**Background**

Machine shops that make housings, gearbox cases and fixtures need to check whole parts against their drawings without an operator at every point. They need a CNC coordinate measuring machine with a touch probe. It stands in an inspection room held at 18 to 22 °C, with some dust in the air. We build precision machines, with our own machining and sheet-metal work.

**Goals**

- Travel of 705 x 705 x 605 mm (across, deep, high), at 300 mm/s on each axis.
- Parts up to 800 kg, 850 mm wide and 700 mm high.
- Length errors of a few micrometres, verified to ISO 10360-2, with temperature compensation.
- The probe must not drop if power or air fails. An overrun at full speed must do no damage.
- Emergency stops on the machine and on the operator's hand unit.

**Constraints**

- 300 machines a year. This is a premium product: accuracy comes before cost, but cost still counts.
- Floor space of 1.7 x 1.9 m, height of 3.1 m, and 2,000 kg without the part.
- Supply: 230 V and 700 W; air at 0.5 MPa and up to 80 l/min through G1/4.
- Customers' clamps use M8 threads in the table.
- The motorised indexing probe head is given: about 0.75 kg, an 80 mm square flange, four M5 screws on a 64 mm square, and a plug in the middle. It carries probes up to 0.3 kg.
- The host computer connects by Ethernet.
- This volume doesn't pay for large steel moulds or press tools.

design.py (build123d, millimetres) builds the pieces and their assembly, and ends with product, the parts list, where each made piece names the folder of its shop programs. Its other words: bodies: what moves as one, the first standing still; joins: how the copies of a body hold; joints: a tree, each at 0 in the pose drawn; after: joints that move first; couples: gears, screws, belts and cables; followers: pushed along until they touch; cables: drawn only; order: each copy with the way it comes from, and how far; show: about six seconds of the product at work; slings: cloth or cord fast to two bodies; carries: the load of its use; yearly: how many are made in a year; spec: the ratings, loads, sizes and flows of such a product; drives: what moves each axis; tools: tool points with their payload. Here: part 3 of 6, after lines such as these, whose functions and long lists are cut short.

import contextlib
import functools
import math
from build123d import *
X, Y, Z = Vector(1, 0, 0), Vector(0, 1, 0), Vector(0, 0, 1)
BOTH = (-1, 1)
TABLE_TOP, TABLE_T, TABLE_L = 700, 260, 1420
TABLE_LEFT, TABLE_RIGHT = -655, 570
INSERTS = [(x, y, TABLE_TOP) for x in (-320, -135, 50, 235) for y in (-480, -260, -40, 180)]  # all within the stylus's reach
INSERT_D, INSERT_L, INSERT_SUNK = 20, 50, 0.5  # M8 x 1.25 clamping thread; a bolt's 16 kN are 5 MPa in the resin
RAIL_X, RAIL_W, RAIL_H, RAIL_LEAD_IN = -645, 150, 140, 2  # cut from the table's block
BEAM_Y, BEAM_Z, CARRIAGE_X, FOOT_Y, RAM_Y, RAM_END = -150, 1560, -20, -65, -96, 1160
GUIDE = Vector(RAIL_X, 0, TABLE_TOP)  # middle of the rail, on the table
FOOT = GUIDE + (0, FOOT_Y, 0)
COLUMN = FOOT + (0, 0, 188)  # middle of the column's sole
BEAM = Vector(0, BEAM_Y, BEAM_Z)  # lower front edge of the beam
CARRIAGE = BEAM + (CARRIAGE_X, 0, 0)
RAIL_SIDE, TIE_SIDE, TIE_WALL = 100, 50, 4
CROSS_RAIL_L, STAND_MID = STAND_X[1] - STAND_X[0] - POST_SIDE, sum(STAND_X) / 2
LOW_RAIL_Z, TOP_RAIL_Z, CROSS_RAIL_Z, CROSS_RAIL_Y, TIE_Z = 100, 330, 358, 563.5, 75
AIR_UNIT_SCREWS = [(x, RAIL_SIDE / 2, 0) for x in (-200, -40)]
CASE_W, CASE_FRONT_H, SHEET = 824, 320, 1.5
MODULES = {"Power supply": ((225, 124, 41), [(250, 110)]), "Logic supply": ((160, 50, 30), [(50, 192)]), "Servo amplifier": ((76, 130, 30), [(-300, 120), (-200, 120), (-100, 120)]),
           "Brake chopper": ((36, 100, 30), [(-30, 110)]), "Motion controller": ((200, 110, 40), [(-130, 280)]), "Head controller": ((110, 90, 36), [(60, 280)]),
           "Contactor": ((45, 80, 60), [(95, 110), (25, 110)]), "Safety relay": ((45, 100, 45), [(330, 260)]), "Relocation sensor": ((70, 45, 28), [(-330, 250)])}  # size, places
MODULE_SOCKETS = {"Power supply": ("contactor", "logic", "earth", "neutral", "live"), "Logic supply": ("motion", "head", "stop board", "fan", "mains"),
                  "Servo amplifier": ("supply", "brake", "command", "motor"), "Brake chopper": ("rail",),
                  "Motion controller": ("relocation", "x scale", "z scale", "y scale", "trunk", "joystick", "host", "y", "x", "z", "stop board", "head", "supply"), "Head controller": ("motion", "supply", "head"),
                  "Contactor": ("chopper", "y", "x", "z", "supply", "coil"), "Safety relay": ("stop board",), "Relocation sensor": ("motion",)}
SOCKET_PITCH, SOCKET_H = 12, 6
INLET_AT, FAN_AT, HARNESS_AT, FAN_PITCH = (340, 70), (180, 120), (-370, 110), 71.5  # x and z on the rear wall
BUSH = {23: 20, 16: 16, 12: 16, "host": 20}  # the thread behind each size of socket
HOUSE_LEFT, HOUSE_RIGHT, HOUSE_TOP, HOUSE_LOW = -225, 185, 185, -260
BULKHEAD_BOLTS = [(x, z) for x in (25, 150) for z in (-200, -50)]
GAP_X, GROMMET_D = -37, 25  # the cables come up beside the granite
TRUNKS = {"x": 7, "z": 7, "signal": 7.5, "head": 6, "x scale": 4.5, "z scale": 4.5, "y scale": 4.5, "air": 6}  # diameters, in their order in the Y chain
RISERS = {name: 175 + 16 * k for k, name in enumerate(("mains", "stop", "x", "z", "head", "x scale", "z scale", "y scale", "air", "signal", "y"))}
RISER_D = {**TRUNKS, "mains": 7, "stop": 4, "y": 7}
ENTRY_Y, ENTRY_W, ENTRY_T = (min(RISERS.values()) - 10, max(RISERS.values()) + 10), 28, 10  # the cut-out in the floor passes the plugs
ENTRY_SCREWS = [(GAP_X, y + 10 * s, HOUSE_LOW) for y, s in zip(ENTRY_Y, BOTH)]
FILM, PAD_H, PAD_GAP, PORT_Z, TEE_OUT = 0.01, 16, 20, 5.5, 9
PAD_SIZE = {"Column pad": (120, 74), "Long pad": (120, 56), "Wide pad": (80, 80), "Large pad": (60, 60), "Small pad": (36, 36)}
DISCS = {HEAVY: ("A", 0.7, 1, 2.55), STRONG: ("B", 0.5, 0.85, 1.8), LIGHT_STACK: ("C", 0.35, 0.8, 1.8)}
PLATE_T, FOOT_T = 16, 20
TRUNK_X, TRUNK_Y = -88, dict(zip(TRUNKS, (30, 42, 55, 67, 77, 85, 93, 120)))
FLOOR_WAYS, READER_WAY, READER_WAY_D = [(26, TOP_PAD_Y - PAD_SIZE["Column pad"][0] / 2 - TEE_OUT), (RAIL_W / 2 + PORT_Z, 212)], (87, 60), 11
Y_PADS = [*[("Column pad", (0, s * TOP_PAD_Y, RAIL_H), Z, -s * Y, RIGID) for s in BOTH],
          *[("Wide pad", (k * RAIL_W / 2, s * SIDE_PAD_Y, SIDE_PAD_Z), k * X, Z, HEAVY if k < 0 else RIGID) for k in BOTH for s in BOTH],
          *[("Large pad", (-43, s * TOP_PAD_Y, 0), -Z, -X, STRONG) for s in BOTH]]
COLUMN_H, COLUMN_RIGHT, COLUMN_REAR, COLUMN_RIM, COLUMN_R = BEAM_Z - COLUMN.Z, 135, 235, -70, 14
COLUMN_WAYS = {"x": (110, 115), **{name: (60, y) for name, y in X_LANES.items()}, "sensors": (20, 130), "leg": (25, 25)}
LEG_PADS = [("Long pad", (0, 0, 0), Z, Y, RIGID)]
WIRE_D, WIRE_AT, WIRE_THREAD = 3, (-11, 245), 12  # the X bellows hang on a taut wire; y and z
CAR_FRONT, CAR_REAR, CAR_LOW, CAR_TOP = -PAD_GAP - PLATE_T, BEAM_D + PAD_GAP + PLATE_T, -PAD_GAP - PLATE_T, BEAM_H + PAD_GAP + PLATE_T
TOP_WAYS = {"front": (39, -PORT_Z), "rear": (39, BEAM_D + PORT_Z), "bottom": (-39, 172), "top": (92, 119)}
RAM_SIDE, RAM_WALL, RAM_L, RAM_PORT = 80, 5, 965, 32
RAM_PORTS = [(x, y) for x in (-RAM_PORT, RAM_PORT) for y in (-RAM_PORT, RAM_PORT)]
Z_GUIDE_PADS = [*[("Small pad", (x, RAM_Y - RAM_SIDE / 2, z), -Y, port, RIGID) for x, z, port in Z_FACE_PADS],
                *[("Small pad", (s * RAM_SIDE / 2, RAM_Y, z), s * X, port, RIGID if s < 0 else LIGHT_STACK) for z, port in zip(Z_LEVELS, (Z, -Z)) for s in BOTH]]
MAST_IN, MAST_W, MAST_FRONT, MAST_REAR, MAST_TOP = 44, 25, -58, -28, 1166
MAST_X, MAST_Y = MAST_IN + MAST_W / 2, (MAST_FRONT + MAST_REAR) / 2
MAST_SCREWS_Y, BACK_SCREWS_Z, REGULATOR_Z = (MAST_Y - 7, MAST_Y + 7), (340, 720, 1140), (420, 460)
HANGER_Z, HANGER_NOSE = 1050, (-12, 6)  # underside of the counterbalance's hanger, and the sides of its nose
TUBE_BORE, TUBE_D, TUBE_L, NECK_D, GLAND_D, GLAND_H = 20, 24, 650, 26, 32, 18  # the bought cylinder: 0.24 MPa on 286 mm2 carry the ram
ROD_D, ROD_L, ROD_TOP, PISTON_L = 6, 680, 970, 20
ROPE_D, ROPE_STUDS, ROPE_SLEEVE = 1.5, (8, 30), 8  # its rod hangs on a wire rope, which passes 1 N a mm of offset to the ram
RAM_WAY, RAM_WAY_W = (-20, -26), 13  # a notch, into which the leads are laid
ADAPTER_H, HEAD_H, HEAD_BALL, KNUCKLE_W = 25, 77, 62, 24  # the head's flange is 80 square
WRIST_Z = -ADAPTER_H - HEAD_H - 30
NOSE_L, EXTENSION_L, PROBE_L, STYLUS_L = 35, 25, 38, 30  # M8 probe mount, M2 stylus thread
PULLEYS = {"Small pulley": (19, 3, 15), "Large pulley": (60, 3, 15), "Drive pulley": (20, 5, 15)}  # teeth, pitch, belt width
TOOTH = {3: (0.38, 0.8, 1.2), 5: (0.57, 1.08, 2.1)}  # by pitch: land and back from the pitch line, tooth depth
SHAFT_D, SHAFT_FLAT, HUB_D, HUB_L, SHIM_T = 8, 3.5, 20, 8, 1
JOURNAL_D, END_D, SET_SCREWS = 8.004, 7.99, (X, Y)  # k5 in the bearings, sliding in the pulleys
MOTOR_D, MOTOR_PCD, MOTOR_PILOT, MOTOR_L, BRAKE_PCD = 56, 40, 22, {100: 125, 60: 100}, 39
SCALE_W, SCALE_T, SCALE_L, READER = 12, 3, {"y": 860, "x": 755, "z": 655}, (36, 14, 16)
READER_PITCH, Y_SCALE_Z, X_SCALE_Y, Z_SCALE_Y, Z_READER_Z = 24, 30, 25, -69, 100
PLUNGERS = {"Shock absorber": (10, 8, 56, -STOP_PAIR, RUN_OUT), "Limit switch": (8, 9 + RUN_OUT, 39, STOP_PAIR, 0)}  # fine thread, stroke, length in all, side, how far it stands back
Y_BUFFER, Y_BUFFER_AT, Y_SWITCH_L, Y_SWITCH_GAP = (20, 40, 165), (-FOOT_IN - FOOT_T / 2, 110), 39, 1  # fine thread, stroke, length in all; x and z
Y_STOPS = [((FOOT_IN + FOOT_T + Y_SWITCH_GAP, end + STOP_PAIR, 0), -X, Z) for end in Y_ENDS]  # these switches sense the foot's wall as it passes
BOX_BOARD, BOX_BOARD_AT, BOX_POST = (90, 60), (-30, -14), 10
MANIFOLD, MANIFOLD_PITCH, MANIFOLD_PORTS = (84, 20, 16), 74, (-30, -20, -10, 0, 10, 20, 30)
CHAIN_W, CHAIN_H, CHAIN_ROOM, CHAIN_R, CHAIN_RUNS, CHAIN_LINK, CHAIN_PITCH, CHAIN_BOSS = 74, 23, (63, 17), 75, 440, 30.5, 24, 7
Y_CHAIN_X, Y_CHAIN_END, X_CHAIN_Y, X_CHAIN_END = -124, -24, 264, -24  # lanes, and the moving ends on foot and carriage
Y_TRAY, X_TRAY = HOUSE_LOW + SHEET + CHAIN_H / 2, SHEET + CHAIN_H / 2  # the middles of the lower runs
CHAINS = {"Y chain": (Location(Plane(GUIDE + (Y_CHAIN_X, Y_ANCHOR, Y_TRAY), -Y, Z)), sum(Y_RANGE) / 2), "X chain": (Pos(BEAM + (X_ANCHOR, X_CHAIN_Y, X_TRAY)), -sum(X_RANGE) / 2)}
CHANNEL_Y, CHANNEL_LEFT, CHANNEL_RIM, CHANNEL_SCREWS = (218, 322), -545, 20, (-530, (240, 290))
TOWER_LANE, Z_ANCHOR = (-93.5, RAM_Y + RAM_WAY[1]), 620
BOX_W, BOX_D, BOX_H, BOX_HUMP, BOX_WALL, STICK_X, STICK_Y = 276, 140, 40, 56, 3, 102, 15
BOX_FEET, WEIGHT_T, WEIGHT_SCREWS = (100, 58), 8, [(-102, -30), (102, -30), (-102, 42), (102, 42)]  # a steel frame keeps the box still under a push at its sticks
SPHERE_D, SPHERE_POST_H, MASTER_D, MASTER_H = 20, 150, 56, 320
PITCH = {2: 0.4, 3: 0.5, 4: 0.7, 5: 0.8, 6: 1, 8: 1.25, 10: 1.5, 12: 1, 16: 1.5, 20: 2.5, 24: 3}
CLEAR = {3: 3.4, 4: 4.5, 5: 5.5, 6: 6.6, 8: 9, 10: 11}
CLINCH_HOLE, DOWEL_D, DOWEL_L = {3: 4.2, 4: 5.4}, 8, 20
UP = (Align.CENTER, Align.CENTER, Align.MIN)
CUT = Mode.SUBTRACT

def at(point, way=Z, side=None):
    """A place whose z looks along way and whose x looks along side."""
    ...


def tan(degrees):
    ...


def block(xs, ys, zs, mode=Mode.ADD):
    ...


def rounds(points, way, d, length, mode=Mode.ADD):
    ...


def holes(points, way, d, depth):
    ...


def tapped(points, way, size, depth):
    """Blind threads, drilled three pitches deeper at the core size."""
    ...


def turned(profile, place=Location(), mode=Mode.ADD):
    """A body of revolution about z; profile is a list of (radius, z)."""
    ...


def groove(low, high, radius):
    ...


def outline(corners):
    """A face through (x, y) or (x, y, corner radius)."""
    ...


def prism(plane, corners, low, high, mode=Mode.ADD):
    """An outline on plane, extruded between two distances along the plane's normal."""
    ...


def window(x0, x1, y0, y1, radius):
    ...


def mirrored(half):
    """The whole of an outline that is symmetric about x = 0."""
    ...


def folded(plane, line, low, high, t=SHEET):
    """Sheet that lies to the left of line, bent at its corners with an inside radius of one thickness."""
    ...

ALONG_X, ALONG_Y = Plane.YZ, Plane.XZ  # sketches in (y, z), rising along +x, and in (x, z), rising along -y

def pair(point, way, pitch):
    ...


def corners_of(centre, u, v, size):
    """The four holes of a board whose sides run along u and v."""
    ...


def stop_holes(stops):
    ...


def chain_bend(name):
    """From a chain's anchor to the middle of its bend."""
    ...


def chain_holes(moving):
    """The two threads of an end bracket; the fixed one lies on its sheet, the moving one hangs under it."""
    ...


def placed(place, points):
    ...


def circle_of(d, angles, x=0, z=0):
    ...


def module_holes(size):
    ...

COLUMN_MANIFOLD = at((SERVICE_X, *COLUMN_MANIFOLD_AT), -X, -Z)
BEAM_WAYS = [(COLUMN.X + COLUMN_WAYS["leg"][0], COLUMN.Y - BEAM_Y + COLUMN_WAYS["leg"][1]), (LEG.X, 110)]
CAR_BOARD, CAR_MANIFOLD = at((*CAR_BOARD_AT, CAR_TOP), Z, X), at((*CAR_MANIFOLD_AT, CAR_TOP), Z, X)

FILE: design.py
# ======================================================================== on the table
SPHERE_POST_PROFILE = [(0, -12), (3.3, -12), (4, -11.3), (4, 0), (12, 0), (12, 10), (8, 14), (8, SPHERE_POST_H - 30), (5, SPHERE_POST_H - 20), (5, SPHERE_POST_H - 10), (0, SPHERE_POST_H - 10)]
SPHERE_POST_RELIEF = (-2.5, 0, 3.1)


def make_sphere_post():
    with BuildPart() as post:
        turned(SPHERE_POST_PROFILE)
        groove(*SPHERE_POST_RELIEF)
        tapped([(0, 0, SPHERE_POST_H - 10)], -Z, 4, 8)
        holes([(-12, 0, 5)], X, 4.5, 24)  # for a tommy bar
    return post.part


MASTER_PROFILE = [*SPHERE_POST_PROFILE[:4], (MASTER_D / 2 - 1, 0), (MASTER_D / 2, 1), (MASTER_D / 2, MASTER_H - 40), (8, MASTER_H), (0, MASTER_H)]


def make_master_column():
    with BuildPart() as column:
        turned(MASTER_PROFILE)
        groove(*SPHERE_POST_RELIEF)
        tapped([(0, 0, MASTER_H)], -Z, 4, 8)
    return column.part


BOX_FLOOR, BOX_DRAFT = 3, 1.5
BOX_FILLET, NOTCH_HALF, NOTCH_LEAN = BOX_WALL / 2, 3.8, 4  # inside corners; the cable's notch, on whose flanks the mould shuts


def box_half(z, inset=0):
    return BOX_D / 2 - 0.5 - inset - z * tan(BOX_DRAFT)


BOX_SCREWS = [([Vector(x, s * box_half(12), 12) for x in (-85, 85)], Vector(0, -s, -tan(BOX_DRAFT)).normalized()) for s in BOTH]


def box_body(inset):
    with BuildPart(mode=Mode.PRIVATE) as body:
        hump = STICK_X - 34
        prism(ALONG_Y, mirrored([(BOX_W / 2 - inset, BOX_FLOOR - inset / 2), (BOX_W / 2 - inset, BOX_HUMP - inset, 16 - inset), (hump + 8 + inset / 2, BOX_HUMP - inset, 12 - inset), (hump - 8 + inset / 2, BOX_H - inset, 12 + inset)]), -BOX_D, BOX_D)
        prism(ALONG_X, [(-BOX_D / 2 + inset, 0), (BOX_D / 2 - inset, 0), (BOX_D / 2 - inset, BOX_HUMP + 1, 10), (-BOX_D / 2 + 45, BOX_HUMP + 1 - inset, 30), (-BOX_D / 2 + inset, 30 - inset / 2, 14)], -BOX_W, BOX_W, Mode.INTERSECT)
        extrude(outline(window(-BOX_W / 2 + inset + 0.5, BOX_W / 2 - inset - 0.5, -BOX_D / 2 + inset + 0.5, BOX_D / 2 - inset - 0.5, 24 - inset)), 2 * BOX_HUMP, dir=Z, taper=BOX_DRAFT, mode=Mode.INTERSECT)
    return body.part


def box_room():
    """The inside of the shell, with every corner rounded."""
    with BuildPart(mode=Mode.PRIVATE) as room:
        add(box_body(BOX_WALL + BOX_FILLET))
        offset(amount=BOX_FILLET, kind=Kind.ARC)
    return room.part


KEYPAD_AT, BOX_STOP_AT, BOX_CABLE_Z = (0, -14), (30, 40), BOX_FLOOR + SHEET + 5.5
BOX_INSIDE = BOX_FLOOR + SHEET
BOX_POSTS = corners_of((*BOX_BOARD_AT, BOX_FLOOR), X, Y, BOX_BOARD)
NOTCH_TOP = BOX_CABLE_Z + 4
BOX_NOTCH = mirrored([(NOTCH_HALF + NOTCH_TOP * tan(NOTCH_LEAN), 0), (NOTCH_HALF, NOTCH_TOP, 3.9)])


def make_joystick_shell():
    with BuildPart() as shell:
        add(box_body(0))
        add(box_room(), mode=CUT)
        for points, way in BOX_SCREWS:
            holes(points, way, CLEAR[3], BOX_WALL + 0.1)
        holes([(s * STICK_X, STICK_Y, BOX_HUMP) for s in BOTH], -Z, 22.3, 2 * BOX_WALL)
        holes([(*BOX_STOP_AT, BOX_H)], -Z, 16.2, 2 * BOX_WALL)
        holes([(*KEYPAD_AT, BOX_H)], -Z, 25, 2 * BOX_WALL)  # the keypad's tail and its plug
        prism(ALONG_X, BOX_NOTCH, BOX_W / 2 - 3 * BOX_WALL, BOX_W / 2, CUT)  # the base shuts the cord grip in
    return shell.part


BOX_LINE = [(s * box_half(z, BOX_WALL), z) for s, z in ((-1, BOX_FLOOR + 14), (-1, BOX_FLOOR), (1, BOX_FLOOR), (1, BOX_FLOOR + 14))]


def make_joystick_base():
    with BuildPart() as base:
        folded(ALONG_X, BOX_LINE, -110, 110)
        prism(Plane.XY, window(4 - BOX_W / 2, BOX_W / 2 - 4, 8 - BOX_D / 2, BOX_D / 2 - 8, 20), BOX_FLOOR, BOX_FLOOR + SHEET)
        for points, way in BOX_SCREWS:
            holes(points, way, CLINCH_HOLE[3], BOX_WALL + 2 * SHEET)
        holes(BOX_POSTS, Z, CLEAR[3], SHEET)
        holes([(x, y, BOX_FLOOR) for x, y in WEIGHT_SCREWS], Z, CLEAR[4], SHEET)
    return base.part


def make_joystick_weight():
    """A frame round the board, open where the cable comes in."""
    half = [(128, 8, 2), (128, 57, 14), (-128, 57, 14)]
    room = [(-80, -49, 3), (-80, 21, 3), (15, 21, 3), (15, 51, 3), (45, 51, 3), (45, 8, 3)]
    with BuildPart() as weight:
        prism(Plane.XY, half + [(x, -y, r) for x, y, r in half[::-1]] + [(45, -8, 3), (45, -49, 3)] + room, BOX_INSIDE, BOX_INSIDE + WEIGHT_T)
        holes([(x, y, BOX_INSIDE) for x, y in WEIGHT_SCREWS], Z, 4, WEIGHT_T)
    return weight.part


# ======================================================================== bought pieces
def thread(male, d, start, way, length, pitch=None):
    return {"male": male, "d": d, "pitch": pitch or PITCH[d], "from": list(Vector(start)), "to": list(Vector(start) + way * length)}


GRANITE_THREADS = [*[(8, GUIDE + (x, s * TABLE_L / 2, z), -s * Y, 22) for s in BOTH for x, z in BULKHEAD_BOLTS], *[(5, GUIDE + p, -Z, 12) for p in stop_holes(Y_STOPS)]]


def make_granite_table():
    """Sawn from one block with its guide rail, drilled and lapped by a stone works, which also sets the fixing inserts."""
    with BuildPart() as table:
        block((TABLE_LEFT, TABLE_RIGHT), (-TABLE_L / 2, TABLE_L / 2), (TABLE_TOP - TABLE_T, TABLE_TOP))
        chamfer(table.edges().filter_by(lambda e: e.center().X > TABLE_LEFT + 1), 3)
        add(Pos(GUIDE) * guide_rail())
        holes(INSERTS, -Z, INSERT_D, INSERT_L + INSERT_SUNK)
        for size, point, way, depth in GRANITE_THREADS:
            holes([point], way, size, depth)
    return table.part


def guide_rail():
    with BuildPart(mode=Mode.PRIVATE) as rail:
        Box(RAIL_W, TABLE_L, RAIL_H, align=UP)
        chamfer(rail.edges().group_by(Axis.Z)[-1] + rail.edges().filter_by(Axis.Z), RAIL_LEAD_IN)
    return rail.part


def hexagon(across, low, high, mode=Mode.ADD):
    with BuildSketch(Plane.XY.offset(low)) as flats:
        RegularPolygon(across / 2, 6, major_radius=False)
    extrude(flats.sketch, high - low, mode=mode)


CAP_HEAD = {3: (5.5, 2.5), 4: (7, 3), 5: (8.5, 4), 6: (10, 5), 8: (13, 6), 10: (16, 8)}  # ISO 4762: head, key
BUTTON_HEAD = {3: (5.7, 1.65, 2), 4: (7.6, 2.2, 2.5), 5: (9.5, 2.75, 3)}  # ISO 7380: head, height, key
THIN_NUT = {3: (5.5, 1.5), 4: (7, 2.2), 5: (8, 2.7), 8: (13, 4), 10: (16, 5), 20: (30, 10), 24: (36, 12)}  # ISO 4035: flats, height


def shank(size, length):
    return [(0, -length), (0.4 * size, -length), (size / 2, 0.1 * size - length), (size / 2, 0)]


def make_cap_screw(size, length):
    head, key = CAP_HEAD[size]
    with BuildPart() as screw:
        turned(shank(size, length) + [(head / 2, 0), (head / 2, 0.9 * size), (0.45 * head, size), (0, size)])
        hexagon(key, size / 2, size, CUT)
    return screw.part


def make_button_screw(size, length):
    head, height, key = BUTTON_HEAD[size]
    with BuildPart() as screw:
        turned(shank(size, length) + [(head / 2, 0), (head / 2, 0.15 * height), (0.4 * head, 0.6 * height), (0.22 * head, height), (0, height)])
        hexagon(key, 0.4 * height, height, CUT)
    return screw.part


def make_set_screw(size, length):
    with BuildPart() as screw:
        turned(shank(size, length) + [(0, 0)])
        hexagon(size / 2, -0.58 * size, 0, CUT)
    return screw.part


def make_nut(size):
    with BuildPart() as nut:
        hexagon(THIN_NUT[size][0], 0, THIN_NUT[size][1])
        holes([(0, 0, 0)], Z, size, size)
    return nut.part


def make_panel_nut(size):
    with BuildPart() as nut:
        hexagon(size + 4, 0, 4)
        holes([(0, 0, 0)], Z, size, 4)
    return nut.part


def make_clinch_nut(size):
    bore, shank_r, (body, height) = size / 2, CLINCH_HOLE[size] / 2, {3: (6.3, 1.5), 4: (7.9, 2)}[size]
    with BuildPart() as nut:
        turned([(bore, -0.9), (shank_r, -0.9), (shank_r, 0), (body / 2, 0), (body / 2, height), (bore, height)])
    return nut.part


STANDOFF_FLATS, STANDOFF_STUD, STANDOFF_HOLE = {3: 5.5, 4: 7, 5: 8}, {3: 6, 4: 8, 5: 10}, {3: 6, 4: 12, 5: 12}


def make_standoff(size, length, stud=True):
    with BuildPart() as standoff:
        hexagon(STANDOFF_FLATS[size], 0, length)
        holes([(0, 0, length)], -Z, size, STANDOFF_HOLE[size])
        rounds([(0, 0, 0)], -Z, size, STANDOFF_STUD[size]) if stud else holes([(0, 0, 0)], Z, size, STANDOFF_HOLE[size])
    return standoff.part


def make_ring(bore, outside, width):
    with BuildPart() as ring:
        turned([(bore / 2, 0), (outside / 2, 0), (outside / 2, width), (bore / 2, width)])
    return ring.part


def make_dowel():
    with BuildPart() as dowel:
        r = DOWEL_D / 2
        turned([(0, 0), (r - 0.8, 0), (r, 0.8), (r, DOWEL_L - 0.8), (r - 0.8, DOWEL_L), (0, DOWEL_L)])
    return dowel.part


def make_e_clip():
    with BuildPart() as clip:
        turned([(3.5, 0), (7, 0), (7, 0.9), (3.5, 0.9)])
        block((0, 8), (-3.1, 3.1), (0, 0.9), CUT)
    return clip.part


FOOT_STUD, FOOT_BASE_H = (20, 80), 14


def make_levelling_foot():
    with BuildPart() as foot:
        turned([(0, 0), (55, 0), (55, 8), (20, FOOT_BASE_H), (10, FOOT_BASE_H), (10, FOOT_STUD[1]), (0, FOOT_STUD[1])])
    return foot.part


def make_disc_springs(name):
    """Three discs in series, as pressed."""
    t, h = DISCS[name][1], DISCS[name][3] / 3
    with BuildPart() as stack:
        turned([(3.1, h - t), (6.25, 0), (6.25, t), (3.4, h), (6.25, 2 * h - t), (6.25, 2 * h + t), (3.1, 3 * h), (3.1, 3 * h - t), (5.95, 2 * h), (3.1, h + t)])
    return stack.part


def pad_fitting(body, bore):
    with BuildPart() as fitting:
        turned([(0, -5), (2.5, -5), (2.5, 0), (3.9, 0), (3.9, TEE_OUT), (0, TEE_OUT)])
        rounds([(8, 0, TEE_OUT)], -X, 8, body)
        holes([(8, 0, TEE_OUT)], -X, 4.2, bore)
        holes([(0, 0, -5)], Z, 2, 5 + TEE_OUT)
    return fitting.part


def make_air_tee():
    return pad_fitting(16, 16)


def make_air_elbow():
    return pad_fitting(12.5, 10.5)


FITTING_H = 10


def make_air_fitting(tube):
    with BuildPart() as fitting:
        turned([(1.3, -4), (2.5, -4), (2.5, 0), (tube / 2 + 2, 0), (tube / 2 + 2, FITTING_H), (tube / 2 + 0.1, FITTING_H), (tube / 2 + 0.1, 3), (1.3, 3)])
    return fitting.part


def make_air_plug():
    with BuildPart() as plug:
        rounds([(0, 0, 0)], -Z, 5, 4)
        hexagon(7, 0, 3)
    return plug.part


CYLINDER_PORT = Vector(0, -GLAND_D / 2, GLAND_H / 2)


def make_balance_cylinder():
    """z = 0 is the shoulder over its threaded neck. Piston and rod float on the air that leaks past them, without seals."""
    with BuildPart() as cylinder:
        turned([(0, -PLATE_T - TUBE_L), (TUBE_D / 2, -PLATE_T - TUBE_L), (TUBE_D / 2, -PLATE_T), (NECK_D / 2, -PLATE_T), (NECK_D / 2, 0), (0, 0)])
        hexagon(GLAND_D, 0, GLAND_H)
        holes([(0, 0, 0)], -Z, TUBE_BORE, PLATE_T + TUBE_L - 3)
        holes([(0, 0, 0)], Z, ROD_D + 0.04, GLAND_H)
        holes([CYLINDER_PORT], Y, 5, 10)
        holes([CYLINDER_PORT + Y * 9], -Z, 2.5, GLAND_H)
        holes([(0, 0, -PLATE_T - TUBE_L)], Z, 3, 3)  # vent
    return cylinder.part


def make_balance_rod():
    """The cylinder's rod with its piston; z = 0 is its upper end."""
    with BuildPart() as rod:
        rounds([(0, 0, 0)], -Z, ROD_D, ROD_L)
        rounds([(0, 0, -ROD_L)], Z, TUBE_BORE - 0.04, PISTON_L)
        holes([(0, 0, 0)], -Z, 4, ROPE_STUDS[0] + 2)
    return rod.part


ROPE_TOP = HANGER_Z + PLATE_T + 7 - ROD_TOP


def make_balance_rope():
    """With a swaged M4 stud at each end; z = 0 is the shoulder of the lower one."""
    with BuildPart() as rope:
        rounds([(0, 0, 0)], -Z, 4, ROPE_STUDS[0])
        hexagon(5, 0, ROPE_SLEEVE)
        rounds([(0, 0, 0)], Z, ROPE_D, ROPE_TOP)
        rounds([(0, 0, ROPE_TOP)], -Z, 4, ROPE_STUDS[1])
    return rope.part


AIR_UNIT_XS, AIR_INLET = (-190, -145, -100, -55), (-28, 26, -44)

def make_air_unit():
    """Shut-off valve, filter, mist separator and regulator with gauge and pressure switch, on one bracket."""
    with BuildPart() as unit:
        block((-215, -25), (0, 3), (-70, 12))
        block((-212, -28), (3, 48), (-66, -22))
        rounds([(x, 26, -66) for x in AIR_UNIT_XS[1:3]], -Z, 38, 75)
        rounds([(x, 26, -66) for x in AIR_UNIT_XS[::3]], -Z, 28, 35)
        rounds([(AIR_UNIT_XS[3], 48, -44)], Y, 40, 16)
        holes([(x, 0, 0) for x, _, _ in AIR_UNIT_SCREWS], Y, CLEAR[5], 3)
        holes([AIR_INLET], -X, 13.2, 11)  # G1/4 inlet
    return unit.part


def make_regulator():
    with BuildPart() as regulator:
        block((-28, 28), (-14, 14), (0, 3))
        block((-14, 14), (-14, 14), (3, 24))
        rounds([(0, 0, 24)], Z, 18, 10)
        holes(pair((0, 0, 0), X, REGULATOR_Z[1] - REGULATOR_Z[0]), Z, CLEAR[4], 3)
    return regulator.part


def make_motor_case(watts):
    length = MOTOR_L[watts]
    with BuildPart() as case:
        r = MOTOR_D / 2
        turned([(4.1, 2), (MOTOR_PILOT / 2 - 0.02, 2), (MOTOR_PILOT / 2 - 0.02, 0), (r, 0), (r, 32 - length), (r - 1, 31 - length), (r - 1, 30 - length), (r, 29 - length), (r, 1 - length), (r - 1, -length), (4.1, -length)])
        block((-r - 12, 2 - r), (-9, 9), (8 - length, 28 - length))  # socket for power and encoder
        holes(circle_of(MOTOR_PCD, (45, 135, 225, 315)), -Z, 4, 10)
        holes(circle_of(BRAKE_PCD, (0, 120, 240), z=-length), Z, 3, 7)
    return case.part


def make_motor_shaft(watts):
    length = MOTOR_L[watts]
    with BuildPart() as shaft:
        turned([(0, -length - 14), (3, -length - 14), (3, -length), (4, -length), (4, 29.5), (3.5, 30), (0, 30)])
        block((SHAFT_FLAT, 5), (-5, 5), (6, 30), CUT)
        block((2.5, 5), (-5, 5), (-length - 14, -length), CUT)
    return shaft.part


BRAKE_D, BRAKE_L = 46, 25


def make_brake_body():
    with BuildPart() as brake:
        rounds([(0, 0, 0)], Z, BRAKE_D, 3)
        rounds([(0, 0, 9)], Z, BRAKE_D, BRAKE_L - 9)
        rounds(circle_of(BRAKE_PCD, (0, 120, 240)), Z, 5.5, 10)
        holes(circle_of(BRAKE_PCD, (0, 120, 240)), Z, 3.2, BRAKE_L)
        holes([(0, 0, 0)], Z, 12, BRAKE_L)
    return brake.part


def make_brake_rotor():
    with BuildPart() as rotor:
        turned([(3, 3.3), (14, 3.3), (14, 8.7), (5.5, 8.7), (5.5, 13), (3, 13)])
        block((2.5, 3.5), (-2, 2), (3.3, 13))
    return rotor.part


def pitch_radius(name):
    teeth, pitch, _ = PULLEYS[name]
    return teeth * pitch / math.tau


def belt_middle(name):
    """From the hub's end to the middle of the teeth."""
    _, pitch, width = PULLEYS[name]
    return HUB_L + (1.5 if pitch == 5 else 1) + (width + 2) / 2


def make_pulley(name):
    """The large one has no flanges, so that its belt slips on from the end."""
    teeth, pitch, width = PULLEYS[name]
    land, _, depth = TOOTH[pitch]
    tip, low, high = pitch_radius(name) - land, belt_middle(name) - width / 2 - 1, belt_middle(name) + width / 2 + 1
    flange = [(tip + 2.4, HUB_L), (tip + 2.4, low), (tip, low), (tip, high), (tip + 2.4, high), (tip + 2.4, high + low - HUB_L), (SHAFT_D / 2, high + low - HUB_L)]
    plain = [(HUB_D / 2, low), (tip, low), (tip, high), (SHAFT_D / 2, high)]
    with BuildPart() as pulley:
        turned([(SHAFT_D / 2, 0), (HUB_D / 2, 0), *(plain if name == "Large pulley" else [(HUB_D / 2, HUB_L), *flange])])
        with BuildSketch(Plane.XY.offset(low)):
            with PolarLocations(tip, teeth):
                Polygon((0.3, 0.38 * pitch), (-depth - 0.1, 0.2 * pitch), (-depth - 0.1, -0.2 * pitch), (0.3, -0.38 * pitch), align=None)
        extrude(amount=high - low, dir=Z, mode=CUT)
        for way in SET_SCREWS:
            holes([(0, 0, HUB_L / 2)], way, 4, HUB_D)
    return pulley.part


def make_belt(first, second, centres):
    """Endless, round one pulley at the origin and one at x = centres; its width is centred on z = 0."""
    _, pitch, width = PULLEYS[first]
    land, back, depth = TOOTH[pitch]
    r1, r2 = pitch_radius(first), pitch_radius(second)
    lean = math.asin((r1 - r2) / centres)
    arc1, run, arc2 = r1 * (math.pi / 2 + lean), centres * math.cos(lean), r2 * (math.pi / 2 - lean)

    def point(s, h):  # s along the upper half of the pitch line from its left end, h outside it
        if s <= arc1:
            return Vector(-math.cos(s / r1), math.sin(s / r1)) * (r1 + h)
        if s <= arc1 + run:
            return point(arc1, h) + Vector(math.cos(lean), -math.sin(lean)) * (s - arc1)
        turn = (arc1 + run + arc2 - s) / r2
        return Vector(centres, 0) + Vector(math.cos(turn), math.sin(turn)) * (r2 + h)

    half = arc1 + run + arc2
    count = round(half / pitch)
    tooth = [(-0.33 * pitch, -land), (-0.16 * pitch, -land - depth), (0.16 * pitch, -land - depth), (0.33 * pitch, -land)]
    upper = [point(s, h) for k in range(count + 1) for u, h in tooth if 0 < (s := k * half / count + u) < half]
    flip = lambda p: Vector(p.X, -p.Y)
    a, b = point(arc1, back), point(arc1 + run, back)
    with BuildPart() as belt:
        with BuildLine() as smooth:
            Line(a, b)
            ThreePointArc(b, point(half, back), flip(b))
            Line(flip(b), flip(a))
            ThreePointArc(flip(a), point(0, back), a)
        extrude(Pos(0, 0, -width / 2) * Face(smooth.wire(), [Wire.make_polygon(upper + [flip(p) for p in upper[::-1]])]), width, dir=Z)
    return belt.part


def make_bellows(length, pleat, folds, eyelets=()):
    """Pleated cloth from x = 0 to length, between two end boards."""
    width, depth = pleat
    ridge = [(2 + (length - 4) * k / (2 * folds), (depth - 1.5) * (k % 2)) for k in range(2 * folds + 1)]
    with BuildPart() as bellows:
        prism(ALONG_Y, [(0, 0), *ridge, (length, 0), (length, depth), (length - 2, depth), *[(x, z + 1.5) for x, z in ridge[::-1]], (2, depth), (0, depth)], -width / 2, width / 2)
        for point in eyelets:
            holes([point], X, WIRE_D + 0.2, length)
    return bellows.part


def chain_links(line):
    with BuildSketch(ALONG_X.offset((line @ 0).X), mode=Mode.PRIVATE) as section:
        Rectangle(CHAIN_W, CHAIN_H)
        Rectangle(*CHAIN_ROOM, mode=CUT)
    sweep(section.sketch, line)


def make_cable_chain(name):
    """Two side bands with a pair of bars at each link, and the fixed end bracket."""
    end, bend = CHAINS[name][1], chain_bend(name)
    with BuildLine() as pitch_line:
        Line((-CHAIN_LINK, 0, 0), (bend, 0, 0))
        ThreePointArc((bend, 0, 0), (bend + CHAIN_R, 0, CHAIN_R), (bend, 0, 2 * CHAIN_R))
        Line((bend, 0, 2 * CHAIN_R), (end + 0.2, 0, 2 * CHAIN_R))
    line = pitch_line.wire()
    links = round(line.length / CHAIN_LINK)
    with BuildPart() as chain:
        chain_links(line)
        with Locations(*[at(line @ ((k + 0.5) / links), line % ((k + 0.5) / links), Y) for k in range(1, links)]):
            Box(CHAIN_ROOM[0], CHAIN_H + 4, CHAIN_LINK / 2, mode=CUT)
        rounds(chain_holes(False), Z, 10, CHAIN_BOSS)
        holes(chain_holes(False), Z, 4, CHAIN_BOSS)
    return chain.part


def make_chain_end():
    with BuildPart() as bracket:
        chain_links(Edge.make_line((-CHAIN_LINK, 0, 0), (0, 0, 0)))
        block((-CHAIN_LINK, 0), (-CHAIN_W / 2, CHAIN_W / 2), (CHAIN_H / 2, CHAIN_H / 2 + CHAIN_BOSS))
        holes(chain_holes(True), -Z, 4, CHAIN_BOSS + 1)
    return bracket.part


def make_scale(length):
    with BuildPart() as scale_bar:
        Box(length, SCALE_W, SCALE_T, align=UP)
    return scale_bar.part


def make_read_head():
    with BuildPart() as head:
        Box(*READER, align=UP)
        holes(pair((0, 0, 0), X, READER_PITCH), Z, 3, 11)
        holes([(0, 0, READER[2])], -Z, 8, 0.5)  # window
    return head.part


def make_scale_sensor():
    with BuildPart() as sensor:
        Box(20, SCALE_W, SCALE_T, align=UP)
    return sensor.part


def make_part_sensor():
    with BuildPart() as sensor:
        turned([(0, 0), (11, 0), (11, 12), (9, 14), (0, 14)])
    return sensor.part


def make_plunger(size, stroke, length):
    """A threaded barrel with its plunger out; the origin is the tip."""
    rod = max(1.5, size / 5 - 0.5)
    with BuildPart() as unit:
        turned([(0, -length), (size / 2 - 0.5, -length), (size / 2, 0.5 - length), (size / 2, -stroke), (rod, -stroke), (rod, -0.3), (rod - 0.3, 0), (0, 0)])
    return unit.part


SWITCH_PIN = 3


def make_limit_switch():
    """The origin is its plunger's tip."""
    size, stroke, length = PLUNGERS["Limit switch"][:3]
    with BuildPart() as barrel:
        turned([(0, -length), (size / 2 - 0.5, -length), (size / 2, 0.5 - length), (size / 2, -stroke), (0, -stroke)])
        holes([(0, 0, -stroke)], -Z, SWITCH_PIN + 0.1, stroke + 6)
    return barrel.part


def make_switch_plunger():
    with BuildPart() as pin:
        rounds([(0, 0, 0)], -Z, SWITCH_PIN, PLUNGERS["Limit switch"][1] + 6)
    return pin.part


def make_proximity_switch():
    with BuildPart() as switch:
        turned(shank(8, Y_SWITCH_L) + [(0, 0)])
    return switch.part


def module_socket(name, socket):
    """The sockets stand in a row on top, along the longer side."""
    (length, width, height), names = MODULES[name][0], MODULE_SOCKETS[name]
    return Z * height + (X if length > width else Y) * (SOCKET_PITCH * (names.index(socket) - (len(names) - 1) / 2))


def make_module(name):
    size = MODULES[name][0]
    with BuildPart() as module:
        Box(*size, align=UP)
        chamfer(module.edges().group_by(Axis.Z)[-1], 1.5)
        holes(module_holes(size), Z, 4, 7)
        for socket in MODULE_SOCKETS[name]:
            with Locations(module_socket(name, socket)):
                Box(10, 10, SOCKET_H, align=UP)
                Box(8, 8, SOCKET_H, align=UP, mode=CUT)
    return module.part


def make_fan():
    with BuildPart() as fan:
        prism(Plane.XY, window(-40, 40, -40, 40, 5), 0, 25)
        holes([(0, 0, 0)], Z, 76, 25)
        rounds([(0, 0, 0)], Z, 34, 22)
        with PolarLocations(27, 7):
            Box(24, 3, 20, align=UP)
        holes([(i * FAN_PITCH / 2, k * FAN_PITCH / 2, 0) for i in BOTH for k in BOTH], Z, 4, 25)
    return fan.part


INLET_TABS = {"live": (8, 8, -33), "neutral": (0, 8, -33), "earth": (-8, -10, -33)}


def make_inlet():
    with BuildPart() as inlet:
        block((-15.5, 15.5), (-22, 22), (0, 3))
        prism(Plane.XY, window(-13.6, 13.6, -19.8, 19.8, 2), -26, 0)
        for s in BOTH:  # snaps
            prism(ALONG_Y, [(s * 13.5, -SHEET), (s * 14.2, -SHEET), (s * 13.5, -7)], -4, 4)
        block((-12, 12), (-17, -1), (-14, 3), CUT)
        block((-10, 10), (5, 18), (3, 4))  # fuse drawer
        for x, y, z in INLET_TABS.values():
            block((x - 0.4, x + 0.4), (y - 2.4, y + 2.4), (z, -26))
    return inlet.part


LOCK_WASHER_T, LUG_T, LUG_END = 0.9, 0.8, (16, 0, 2)


def make_earth_lug():
    with BuildPart() as lug:
        rounds([(0, 0, 0)], Z, 8, LUG_T)
        block((0, 10), (-1.8, 1.8), (0, LUG_T))
        rounds([LUG_END], -X, 3.8, 8)
        holes([(0, 0, 0)], Z, 4.3, LUG_T)
    return lug.part


def make_grommet(hole, bore):
    with BuildPart() as grommet:
        turned([(bore / 2, 2), (hole / 2 + 2, 2), (hole / 2 + 2, 0), (hole / 2, 0), (hole / 2, -SHEET), (hole / 2 + 1, -SHEET), (hole / 2, -SHEET - 2), (bore / 2, -SHEET - 2)])
    return grommet.part


def make_cord_grip():
    """Its neck lies in the notch of the joystick box; z = 0 is the wall's outside."""
    with BuildPart() as grip:
        turned([(3, -6.5), (5.5, -6.5), (5.5, -3.5), (3.9, -3.5), (3.9, 0), (5.5, 0), (5.5, 3), (3.7, 16), (3, 16)])
    return grip.part


SOCKET_BUSH, PLUG_END = 10, 58


def make_panel_socket(size):
    r, bush = size / 2, BUSH[size] / 2
    with BuildPart() as socket:
        turned([(0, -SOCKET_BUSH), (bush, -SOCKET_BUSH), (bush, 0), (bush + 3, 0), (bush + 3, 4), (r, 4), (r, 18), (r - 2, 18), (r - 2, 10), (0, 10)])
    return socket.part


def make_cable_plug(size):
    r = size / 2
    with BuildPart() as plug:
        turned([(0, 10.2), (r - 2.1, 10.2), (r - 2.1, 18), (r, 18), (r, 8), (r + 1.5, 8), (r + 1.5, 26), (r, 27), (r, PLUG_END - 8), (0.6 * r + 1, PLUG_END), (0, PLUG_END)])
    return plug.part


def make_host_socket():
    bush = BUSH["host"] / 2
    with BuildPart() as socket:
        turned([(0, -SOCKET_BUSH), (bush, -SOCKET_BUSH), (bush, 0), (bush + 3, 0), (bush + 3, 8), (0, 8)])
        block((-5.9, 5.9), (-3.4, 3.4), (-6, 8), CUT)  # RJ45, IEC 60603-7
        block((-3, 3), (-6, 0), (-6, 8), CUT)
    return socket.part


def make_cable_entry():
    """A frame in two halves with a slit grommet for each lead; it is closed round them under the housing's floor."""
    with BuildPart() as frame:
        prism(Plane.XY, window(GAP_X - ENTRY_W / 2 - 5, GAP_X + ENTRY_W / 2 + 5, ENTRY_Y[0] - 18, ENTRY_Y[1] + 18, 4), HOUSE_LOW - ENTRY_T, HOUSE_LOW)
        for name, y in RISERS.items():
            holes([(GAP_X, y, HOUSE_LOW)], -Z, RISER_D[name] + 0.5, ENTRY_T)
        holes(ENTRY_SCREWS, -Z, 4, ENTRY_T)
    return frame.part


# ---- Main switch on the Y housing
SWITCH_D, SWITCH_BUSH, SWITCH_BLOCK, SWITCH_DEEP = 22, 12, 30, 38  # behind the panel


def make_main_switch():
    with BuildPart() as switch:
        turned([(0, -SWITCH_BUSH), (SWITCH_D / 2, -SWITCH_BUSH), (SWITCH_D / 2, 0), (15, 0), (15, 6), (13, 8), (11, 8), (11, 14), (0, 14)])
        prism(Plane.XY, window(-4, 4, -14, 14, 3), 14, 26)  # grip
        holes([(-4, 7, 20)], X, 5, 8)  # for a padlock
    return switch.part


def make_main_contacts():
    with BuildPart() as contacts:
        prism(Plane.XY, window(-SWITCH_BLOCK / 2, SWITCH_BLOCK / 2, -SWITCH_BLOCK / 2, SWITCH_BLOCK / 2, 3), -SWITCH_DEEP, -SWITCH_BUSH)
    return contacts.part


# ---- Emergency stop on the Y housing
STOP_D = 22  # threaded body in the hole
STOP_COLLAR = 29.5  # collar diameter
STOP_COLLAR_H = 11  # collar height
STOP_HEAD = 40  # mushroom head diameter
STOP_HEAD_H = 19  # head height
STOP_RISE = 39  # head's top above the panel, without a key
STOP_TRAVEL = 5  # travel to the latch
STOP_KEY_D = 0  # lock barrel in the head, 0 for twist release
STOP_PANEL = 2  # panel thickness that it is drawn for
STOP_MAX_PANEL = 5  # thickest panel
STOP_NUT = 29  # fixing ring diameter
STOP_NUT_H = 6  # fixing ring height
STOP_DEEP = 47  # depth behind the panel's front, without solder tabs
STOP_BLOCK_W = 10  # width of one contact block
STOP_BLOCK_L = 38  # length of the contact blocks
STOP_BLOCKS = 2  # contact blocks side by side
STOP_SCREW = 5.5  # head of a terminal screw, turned from behind (0: solder tabs)
STOP_TERM_W = 0  # solder tab's width (0: screw terminals)
STOP_TERM_T = 0  # solder tab's thickness
STOP_TERM_L = 0  # solder tab's length


def make_stop_body():
    with BuildPart() as body:
        Cylinder(STOP_COLLAR / 2, STOP_COLLAR_H, align=(Align.CENTER, Align.CENTER, Align.MIN))
        fillet(body.edges().group_by(Axis.Z)[-1], 1.2)
        Cylinder(STOP_D / 2, STOP_MAX_PANEL + STOP_NUT_H + 2, rotation=(180, 0, 0), align=(Align.CENTER, Align.CENTER, Align.MIN))
        with Locations((0, 0, STOP_COLLAR_H)):
            Cylinder(0.41 * STOP_D + 0.15, 2 * STOP_TRAVEL + 2, mode=Mode.SUBTRACT)  # the head's stem slides here
    return body.part


def make_stop_head():
    with BuildPart() as head:
        with Locations((0, 0, STOP_RISE - STOP_HEAD_H / 2)):
            Cylinder(STOP_HEAD / 2, STOP_HEAD_H)
        fillet(head.edges().group_by(Axis.Z)[-1], 0.5 * STOP_HEAD_H)
        fillet(head.edges().group_by(Axis.Z)[0], 1.5)
        with Locations((0, 0, STOP_COLLAR_H - 0.8)):
            Cylinder(0.41 * STOP_D, STOP_RISE - STOP_COLLAR_H - 2, align=(Align.CENTER, Align.CENTER, Align.MIN))
        if STOP_KEY_D:
            with Locations((0, 0, STOP_RISE - 1)):
                Cylinder(STOP_KEY_D / 2, 5, align=(Align.CENTER, Align.CENTER, Align.MIN))
            with Locations((0, 0, STOP_RISE + 4)):
                Box(2, 0.55 * STOP_KEY_D, 6, mode=Mode.SUBTRACT)  # keyway
        else:
            with BuildSketch(Plane.XY.offset(STOP_RISE)):  # arrows that show the way to turn
                for a in (0, 120, 240):
                    SlotArc(CenterArc((0, 0), 0.19 * STOP_HEAD, a, 60), 0.035 * STOP_HEAD)
                    with Locations(Location((0.19 * STOP_HEAD * math.cos(math.radians(a)), 0.19 * STOP_HEAD * math.sin(math.radians(a)), 0), (0, 0, a + 30))):
                        RegularPolygon(0.07 * STOP_HEAD, 3)
            extrude(amount=-0.7, mode=Mode.SUBTRACT)
    return head.part


def make_stop_nut():
    with BuildPart() as nut:
        with Locations((0, 0, -STOP_PANEL - STOP_NUT_H / 2)):
            Cylinder(STOP_NUT / 2, STOP_NUT_H)
            with PolarLocations(STOP_NUT / 2, 12):
                Cylinder(0.05 * STOP_NUT, STOP_NUT_H, mode=Mode.SUBTRACT)
            Cylinder(STOP_D / 2, STOP_NUT_H, mode=Mode.SUBTRACT)
    return nut.part


def make_stop_contacts():
    top = -STOP_MAX_PANEL - STOP_NUT_H - 2
    with BuildPart() as contacts:
        with Locations((0, 0, top - 3)):
            Box(STOP_COLLAR, STOP_COLLAR, 6)  # coupling on the body's end
        fillet(contacts.edges().filter_by(Axis.Z), 2)
        with Locations((0, 0, (top - 6 - STOP_DEEP) / 2)):
            with GridLocations(STOP_BLOCK_W, 0, STOP_BLOCKS, 1):
                Box(STOP_BLOCK_W - 0.3, STOP_BLOCK_L, STOP_DEEP + top - 6)
        if STOP_SCREW:
            with GridLocations(STOP_BLOCK_W, STOP_BLOCK_L, STOP_BLOCKS, 2):
                with Locations((0, 0, 8 - STOP_DEEP)):
                    Box(4.5, 12, 4.5, mode=Mode.SUBTRACT)  # the wire goes in at the block's end
            with GridLocations(STOP_BLOCK_W, STOP_BLOCK_L - 10, STOP_BLOCKS, 2):
                with Locations((0, 0, -STOP_DEEP)):
                    Cylinder(STOP_SCREW / 2 + 0.5, 6, mode=Mode.SUBTRACT)
                with Locations((0, 0, 2.2 - STOP_DEEP)):
                    Cylinder(STOP_SCREW / 2, 2.4)  # terminal screw, sunk
                with Locations((0, 0, 1 - STOP_DEEP)):
                    Box(STOP_SCREW, 1, 1.6, mode=Mode.SUBTRACT)
        else:
            with Locations((0, 0, -STOP_DEEP - STOP_TERM_L / 2)):
                with GridLocations(STOP_BLOCK_W, STOP_BLOCK_L - 1.6 * STOP_TERM_W, STOP_BLOCKS, 2):
                    Box(STOP_TERM_W, STOP_TERM_T, STOP_TERM_L)
    return contacts.part


# ---- Emergency stop on the joystick box
SMALL_STOP_D = 16  # threaded body in the hole
SMALL_STOP_COLLAR = 20  # collar diameter
SMALL_STOP_COLLAR_H = 5  # collar height
SMALL_STOP_HEAD = 30  # mushroom head diameter
SMALL_STOP_HEAD_H = 14  # head height
SMALL_STOP_RISE = 27  # head's top above the panel, without a key
SMALL_STOP_TRAVEL = 4  # travel to the latch
SMALL_STOP_KEY_D = 0  # lock barrel in the head, 0 for twist release
SMALL_STOP_PANEL = 2  # panel thickness that it is drawn for
SMALL_STOP_MAX_PANEL = 3.5  # thickest panel
SMALL_STOP_NUT = 20  # fixing ring diameter
SMALL_STOP_NUT_H = 4  # fixing ring height
SMALL_STOP_DEEP = 28  # depth behind the panel's front, without solder tabs
SMALL_STOP_BLOCK_W = 8.8  # width of one contact block
SMALL_STOP_BLOCK_L = 17.8  # length of the contact blocks
SMALL_STOP_BLOCKS = 2  # contact blocks side by side
SMALL_STOP_SCREW = 0  # head of a terminal screw, turned from behind (0: solder tabs)
SMALL_STOP_TERM_W = 2.8  # solder tab's width (0: screw terminals)
SMALL_STOP_TERM_T = 0.5  # solder tab's thickness
SMALL_STOP_TERM_L = 6  # solder tab's length


def make_small_stop_body():
    with BuildPart() as body:
        Cylinder(SMALL_STOP_COLLAR / 2, SMALL_STOP_COLLAR_H, align=(Align.CENTER, Align.CENTER, Align.MIN))
        fillet(body.edges().group_by(Axis.Z)[-1], 1.2)
        Cylinder(SMALL_STOP_D / 2, SMALL_STOP_MAX_PANEL + SMALL_STOP_NUT_H + 2, rotation=(180, 0, 0), align=(Align.CENTER, Align.CENTER, Align.MIN))
        with Locations((0, 0, SMALL_STOP_COLLAR_H)):
            Cylinder(0.41 * SMALL_STOP_D + 0.15, 2 * SMALL_STOP_TRAVEL + 2, mode=Mode.SUBTRACT)  # the head's stem slides here
    return body.part


def make_small_stop_head():
    with BuildPart() as head:
        with Locations((0, 0, SMALL_STOP_RISE - SMALL_STOP_HEAD_H / 2)):
            Cylinder(SMALL_STOP_HEAD / 2, SMALL_STOP_HEAD_H)
        fillet(head.edges().group_by(Axis.Z)[-1], 0.5 * SMALL_STOP_HEAD_H)
        fillet(head.edges().group_by(Axis.Z)[0], 1.5)
        with Locations((0, 0, SMALL_STOP_COLLAR_H - 0.8)):
            Cylinder(0.41 * SMALL_STOP_D, SMALL_STOP_RISE - SMALL_STOP_COLLAR_H - 2, align=(Align.CENTER, Align.CENTER, Align.MIN))
        if SMALL_STOP_KEY_D:
            with Locations((0, 0, SMALL_STOP_RISE - 1)):
                Cylinder(SMALL_STOP_KEY_D / 2, 5, align=(Align.CENTER, Align.CENTER, Align.MIN))
            with Locations((0, 0, SMALL_STOP_RISE + 4)):
                Box(2, 0.55 * SMALL_STOP_KEY_D, 6, mode=Mode.SUBTRACT)  # keyway
        else:
            with BuildSketch(Plane.XY.offset(SMALL_STOP_RISE)):  # arrows that show the way to turn
                for a in (0, 120, 240):
                    SlotArc(CenterArc((0, 0), 0.19 * SMALL_STOP_HEAD, a, 60), 0.035 * SMALL_STOP_HEAD)
                    with Locations(Location((0.19 * SMALL_STOP_HEAD * math.cos(math.radians(a)), 0.19 * SMALL_STOP_HEAD * math.sin(math.radians(a)), 0), (0, 0, a + 30))):
                        RegularPolygon(0.07 * SMALL_STOP_HEAD, 3)
            extrude(amount=-0.7, mode=Mode.SUBTRACT)
    return head.part


def make_small_stop_nut():
    with BuildPart() as nut:
        with Locations((0, 0, -SMALL_STOP_PANEL - SMALL_STOP_NUT_H / 2)):
            Cylinder(SMALL_STOP_NUT / 2, SMALL_STOP_NUT_H)
            with PolarLocations(SMALL_STOP_NUT / 2, 12):
                Cylinder(0.05 * SMALL_STOP_NUT, SMALL_STOP_NUT_H, mode=Mode.SUBTRACT)
            Cylinder(SMALL_STOP_D / 2, SMALL_STOP_NUT_H, mode=Mode.SUBTRACT)
    return nut.part


def make_small_stop_contacts():
    top = -SMALL_STOP_MAX_PANEL - SMALL_STOP_NUT_H - 2
    with BuildPart() as contacts:
        with Locations((0, 0, top - 3)):
            Box(SMALL_STOP_COLLAR, SMALL_STOP_COLLAR, 6)  # coupling on the body's end
        fillet(contacts.edges().filter_by(Axis.Z), 2)
        with Locations((0, 0, (top - 6 - SMALL_STOP_DEEP) / 2)):
            with GridLocations(SMALL_STOP_BLOCK_W, 0, SMALL_STOP_BLOCKS, 1):
                Box(SMALL_STOP_BLOCK_W - 0.3, SMALL_STOP_BLOCK_L, SMALL_STOP_DEEP + top - 6)
        if SMALL_STOP_SCREW:
            with GridLocations(SMALL_STOP_BLOCK_W, SMALL_STOP_BLOCK_L, SMALL_STOP_BLOCKS, 2):
                with Locations((0, 0, 8 - SMALL_STOP_DEEP)):
                    Box(4.5, 12, 4.5, mode=Mode.SUBTRACT)  # the wire goes in at the block's end
            with GridLocations(SMALL_STOP_BLOCK_W, SMALL_STOP_BLOCK_L - 10, SMALL_STOP_BLOCKS, 2):
                with Locations((0, 0, -SMALL_STOP_DEEP)):
                    Cylinder(SMALL_STOP_SCREW / 2 + 0.5, 6, mode=Mode.SUBTRACT)
                with Locations((0, 0, 2.2 - SMALL_STOP_DEEP)):
                    Cylinder(SMALL_STOP_SCREW / 2, 2.4)  # terminal screw, sunk
                with Locations((0, 0, 1 - SMALL_STOP_DEEP)):
                    Box(SMALL_STOP_SCREW, 1, 1.6, mode=Mode.SUBTRACT)
        else:
            with Locations((0, 0, -SMALL_STOP_DEEP - SMALL_STOP_TERM_L / 2)):
                with GridLocations(SMALL_STOP_BLOCK_W, SMALL_STOP_BLOCK_L - 1.6 * SMALL_STOP_TERM_W, SMALL_STOP_BLOCKS, 2):
                    Box(SMALL_STOP_TERM_W, SMALL_STOP_TERM_T, SMALL_STOP_TERM_L)
    return contacts.part


def make_joystick():
    with BuildPart() as stick:
        turned([(0, -30), (10, -30), (10, -13), (11, -13), (11, 0), (15, 0), (14, 5), (9, 12), (4, 18), (4, 28), (8, 32), (9, 48), (7, 54), (0, 55)])
    return stick.part


def make_keypad():
    with BuildPart() as keypad:
        prism(Plane.XY, window(-52, 52, -32, 32, 4), 0, 1)
        with Locations((0, 0, 1)):
            with GridLocations(19, 19, 5, 3):
                Box(14, 14, 1, align=UP)
    return keypad.part


HEAD_FLANGE = 10


def make_head_body():
    half = RAM_SIDE / 2
    with BuildPart() as body:
        prism(Plane.XY, window(-half, half, -half, half, 4), -HEAD_FLANGE, 0)
        prism(Plane.XY, mirrored([(13, -half, 3), (half, -13, 3), (half, 13, 3), (13, half, 3)]), -HEAD_H, -HEAD_FLANGE)
        prism(Plane.XY, window(-half + 1, half - 1, -half + 1, half - 1, 6), 8 - HEAD_H, -HEAD_FLANGE)
        holes([(x, y, 0) for x, y in RAM_PORTS], -Z, CLEAR[5], HEAD_FLANGE)
        holes([(x, y, -HEAD_FLANGE) for x, y in RAM_PORTS], -Z, 10, HEAD_H)
        for x in range(-16, 17, 8):  # flutes
            block((x - 1.5, x + 1.5), (-half, 2 - half), (-58, -20), CUT)
        holes([(0, 0, -HEAD_H)], Z, 30.1, 15)
    return body.part


def make_head_swivel():
    """The origin is the middle of the ball."""
    top = -WRIST_Z - ADAPTER_H - HEAD_H
    with BuildPart() as swivel:
        Sphere(HEAD_BALL / 2, rotation=(0, 0, 90))
        block((-27, 27), (-40, 40), (-40, top - 0.2), Mode.INTERSECT)
        rounds([(0, 0, 20)], Z, 46, top - 20.2)
        rounds([(0, 0, 20)], Z, 30, top - 20 + 14)
        block((-KNUCKLE_W / 2 - 0.1, KNUCKLE_W / 2 + 0.1), (-40, 40), (-40, 22), CUT)
        holes([(-20, 0, 0)], X, 10.1, 40)
    return swivel.part


def make_head_knuckle():
    with BuildPart() as knuckle:
        rounds([(-KNUCKLE_W / 2, 0, 0)], X, 43, KNUCKLE_W)
        rounds([(-19, 0, 0)], X, 10, 38)
        turned([(0, 0), (11, 0), (11, 6 - NOSE_L), (7, -NOSE_L), (0, -NOSE_L)])
        holes([(0, 0, -NOSE_L)], Z, 8, 7)
    return knuckle.part


def make_probe_part(length, socket):
    with BuildPart() as probe:
        turned([(0, 5), (4, 5), (4, 0), (6.5, 0), (6.5, 3 - length), (6.5 if socket == 8 else 5, -length), (0, -length)])
        holes([(0, 0, -length)], Z, socket, 7)
    return probe.part


def make_stylus():
    with BuildPart() as stylus:
        turned([(0, 3), (1, 3), (1, 0), (1.5, 0), (1.5, -6), (0.75, -9), (0.75, -STYLUS_L), (0, -STYLUS_L)])
        with Locations((0, 0, -STYLUS_L)):
            Sphere(2)
    return stylus.part


def make_reference_sphere():
    with BuildPart() as sphere:
        turned([(0, -6), (2, -6), (2, 0), (4, 0), (2.5, 14), (0, 14)])
        with Locations((0, 0, 20)):
            Sphere(SPHERE_D / 2)
    return sphere.part


def make_rubber_foot():
    with BuildPart() as foot:
        rounds([(0, 0, 0)], -Z, 10, 3)
    return foot.part


# ======================================================================== air lines
BEND = 3.25  # radius of a bend, in diameters
AIR_UNIT = Pos(STAND_MID, CROSS_RAIL_Y + RAIL_SIDE / 2, CROSS_RAIL_Z)
REGULATOR = at(CARRIAGE + (-MAST_IN - MAST_W, MAST_Y, sum(REGULATOR_Z) / 2), -X, Z)


def about(datum, *points):
    return [datum + p for p in points]


def cable(d, finish, *route):
    """route: a link's name and the corners that are tied to it, then the next link's; a fourth number is a corner's own radius."""
    runs, through = [], []
    for item in route:
        runs.append((item, [])) if isinstance(item, str) else runs[-1][1].append((*item, BEND * d)[:4])
    for body, corners in runs:
        points = [Vector(corner[:3]) for corner in corners]
        ways = [(b - a).normalized() for a, b in zip(points, points[1:])]
        marks = [(points[0], ways[0])]
        for point, corner, u, v in zip(points[1:], corners[1:], ways, ways[1:]):
            reach = corner[3] * tan(u.get_angle(v) / 2)
            marks += [(point - u * reach, u), (point + v * reach, v)]
        rows = [[body, [round(c, 2) for c in p], [round(c, 4) for c in way]] for p, way in marks + [(points[-1], ways[-1])]]
        through += [row for row, before in zip(rows, [None] + rows) if row != before]
    return {"d": d, "finish": finish, "through": through}


OVER_BELT, UNDER_LIP, LANE_GAP = 289, 262, 2
X_RISERS = {name: -85 - 10 * k for k, name in enumerate(("air", "x scale", "z", "signal", "z scale", "head"))}  # where each leaves the X chain's line


def round_chain(name, lane):
    """From the anchor to the end of the bend; lane: a point in line with the trunk."""
    place, bend = CHAINS[name][0], chain_bend(name)
    side = Plane(place).to_local_coords(lane).Y
    low, high, end = placed(place, [(bend + CHAIN_R, side, 0), (bend + CHAIN_R, side, 2 * CHAIN_R), (bend, side, 2 * CHAIN_R)])
    return [(*low, CHAIN_R), (*high, CHAIN_R), end]


def y_lane(trunk):
    before = list(TRUNKS.values())[:list(TRUNKS).index(trunk)]
    return Y_CHAIN_X + CHAIN_ROOM[0] / 2 - LANE_GAP / 2 - sum(d + LANE_GAP for d in before) - TRUNKS[trunk] / 2


def up_the_gap(trunk):
    """From the stand, up past the granite's edge and onto the housing's floor."""
    y = RISERS[trunk]
    return about(GUIDE, (GAP_X, y, Y_TRAY + 28), (y_lane(trunk), y, Y_TRAY))


def y_loop(trunk):
    x, y, top = y_lane(trunk), TRUNK_Y[trunk], Y_TRAY + 2 * CHAIN_R
    return [*round_chain("Y chain", GUIDE + X * x), "bridge", *about(FOOT, (x, Y_CHAIN_END, top), (x, y, top), (TRUNK_X, y, -62))]


def through_head(way, x, y, shift=(0, 0)):
    """From the column's open side into its top bay, and up through its head."""
    level, (u, v) = 545 + 9 * list(COLUMN_WAYS).index(way), (a + b for a, b in zip(COLUMN_WAYS[way], shift))
    return about(COLUMN, (x, y, level), (u, v, level))


def over_column(way, z, shift=(0, 0)):
    return COLUMN + Vector(COLUMN_WAYS[way]) + shift + Z * (COLUMN_H + z)


def x_loop(trunk):
    """It ends over the carriage's rear edge, above the belt."""
    x, y, top = X_RISERS[trunk], over_column(trunk, 0).Y - BEAM.Y, X_TRAY + 2 * CHAIN_R
    return [over_column(trunk, 30), *about(BEAM, (CHANNEL_LEFT + 40, y, 30), (CHANNEL_LEFT + 130, y, X_TRAY)), *round_chain("X chain", BEAM + Y * y),
            "carriage", *about(CARRIAGE, (X_CHAIN_END, y, top), (x, y, top), (x, y, OVER_BELT), (x, CAR_REAR, OVER_BELT))]


def manifold_port(datum, place, k, out):
    return about(datum, *placed(place, [(MANIFOLD_PORTS[k], 0, MANIFOLD[2] + 3), (MANIFOLD_PORTS[k], 0, MANIFOLD[2] + FITTING_H + out)]))


def manifold_inlet(datum, place, out):
    return about(datum, *placed(place, [(MANIFOLD[0] / 2 + FITTING_H + out, 0, 7), (MANIFOLD[0] / 2 + 3, 0, 7)]))


def tee(pad):
    kind, point, normal, port, _ = pad
    return Vector(point) + normal * PORT_Z + port * (PAD_SIZE[kind][0] / 2 + TEE_OUT)


def air(body, *route, d=4):
    return cable(d, "#3c78c8 plastic", body, *route)


def foot_line(k, y, *route):
    return air("bridge", *manifold_port(COLUMN, COLUMN_MANIFOLD, k, 14), COLUMN + (-112, y, 150), *about(FOOT, *route))


def from_carriage(k, x, y):
    port = manifold_port(CARRIAGE, CAR_MANIFOLD, k, 20)
    return [*port, CARRIAGE + (x, y, port[1].Z - CARRIAGE.Z)]


def face_line(k, way, pads):
    (x, y), left, right = TOP_WAYS[way], tee(pads[0]), tee(pads[1])
    return air("carriage", *from_carriage(k, x, y), *about(CARRIAGE, (x, y, 135), (right.X, y, 90), (right.X, y, 12), (left.X, y, 12), left))


def into_tower(k, x, y, z=UNDER_LIP):
    return [*from_carriage(k, x, 22), *about(CARRIAGE, (x, -6, z), (x, y, z))]


def ram_ring(level, x):
    """Formed nylon tube, held by the pads' fittings: from the rear round the right to the left pad, so that it never crosses the scale. It swings wide of the ram's corners."""
    last = tee(Z_GUIDE_PADS[3 + 2 * level])
    reach = -last.X
    corner = [(30.5, reach), (54, 51), (reach, 18)]
    ring = [(x, reach), *corner, *[(u, -v) for u, v in corner[::-1]], *[(-u, -v) for u, v in corner]]
    return about(CARRIAGE, *[(u, RAM_Y + v, last.Z) for u, v in ring], last)


def z_loop(y, xs=(TOWER_LANE[0], RAM_WAY[0]), apex=762):
    """From the anchor's side over to the ram's; at that height it has the length for the whole stroke."""
    r = (xs[1] - xs[0]) / 2
    return [(*CARRIAGE + (x, y, apex + r), r) for x in xs] + [CARRIAGE + (xs[1], y, apex)]


TOP_TEES, LOW_TEES = [tee(pad) for pad in Y_PADS[:2]], [tee(pad) for pad in Y_PADS[6:]]
LEFT_TEE, RIGHT_TEE, LEG_TEE = tee(Y_PADS[2]), tee(Y_PADS[4]), tee(LEG_PADS[0])
SIDE_WAY, BAY_Z, OUTLET = FLOOR_WAYS[1][1], 290, placed(AIR_UNIT, [(-212, 26, -44)])[0]
REGULATOR_X, LEG_DOWN = -MAST_IN - MAST_W - 12, BEAM + (*BEAM_WAYS[1], 0)
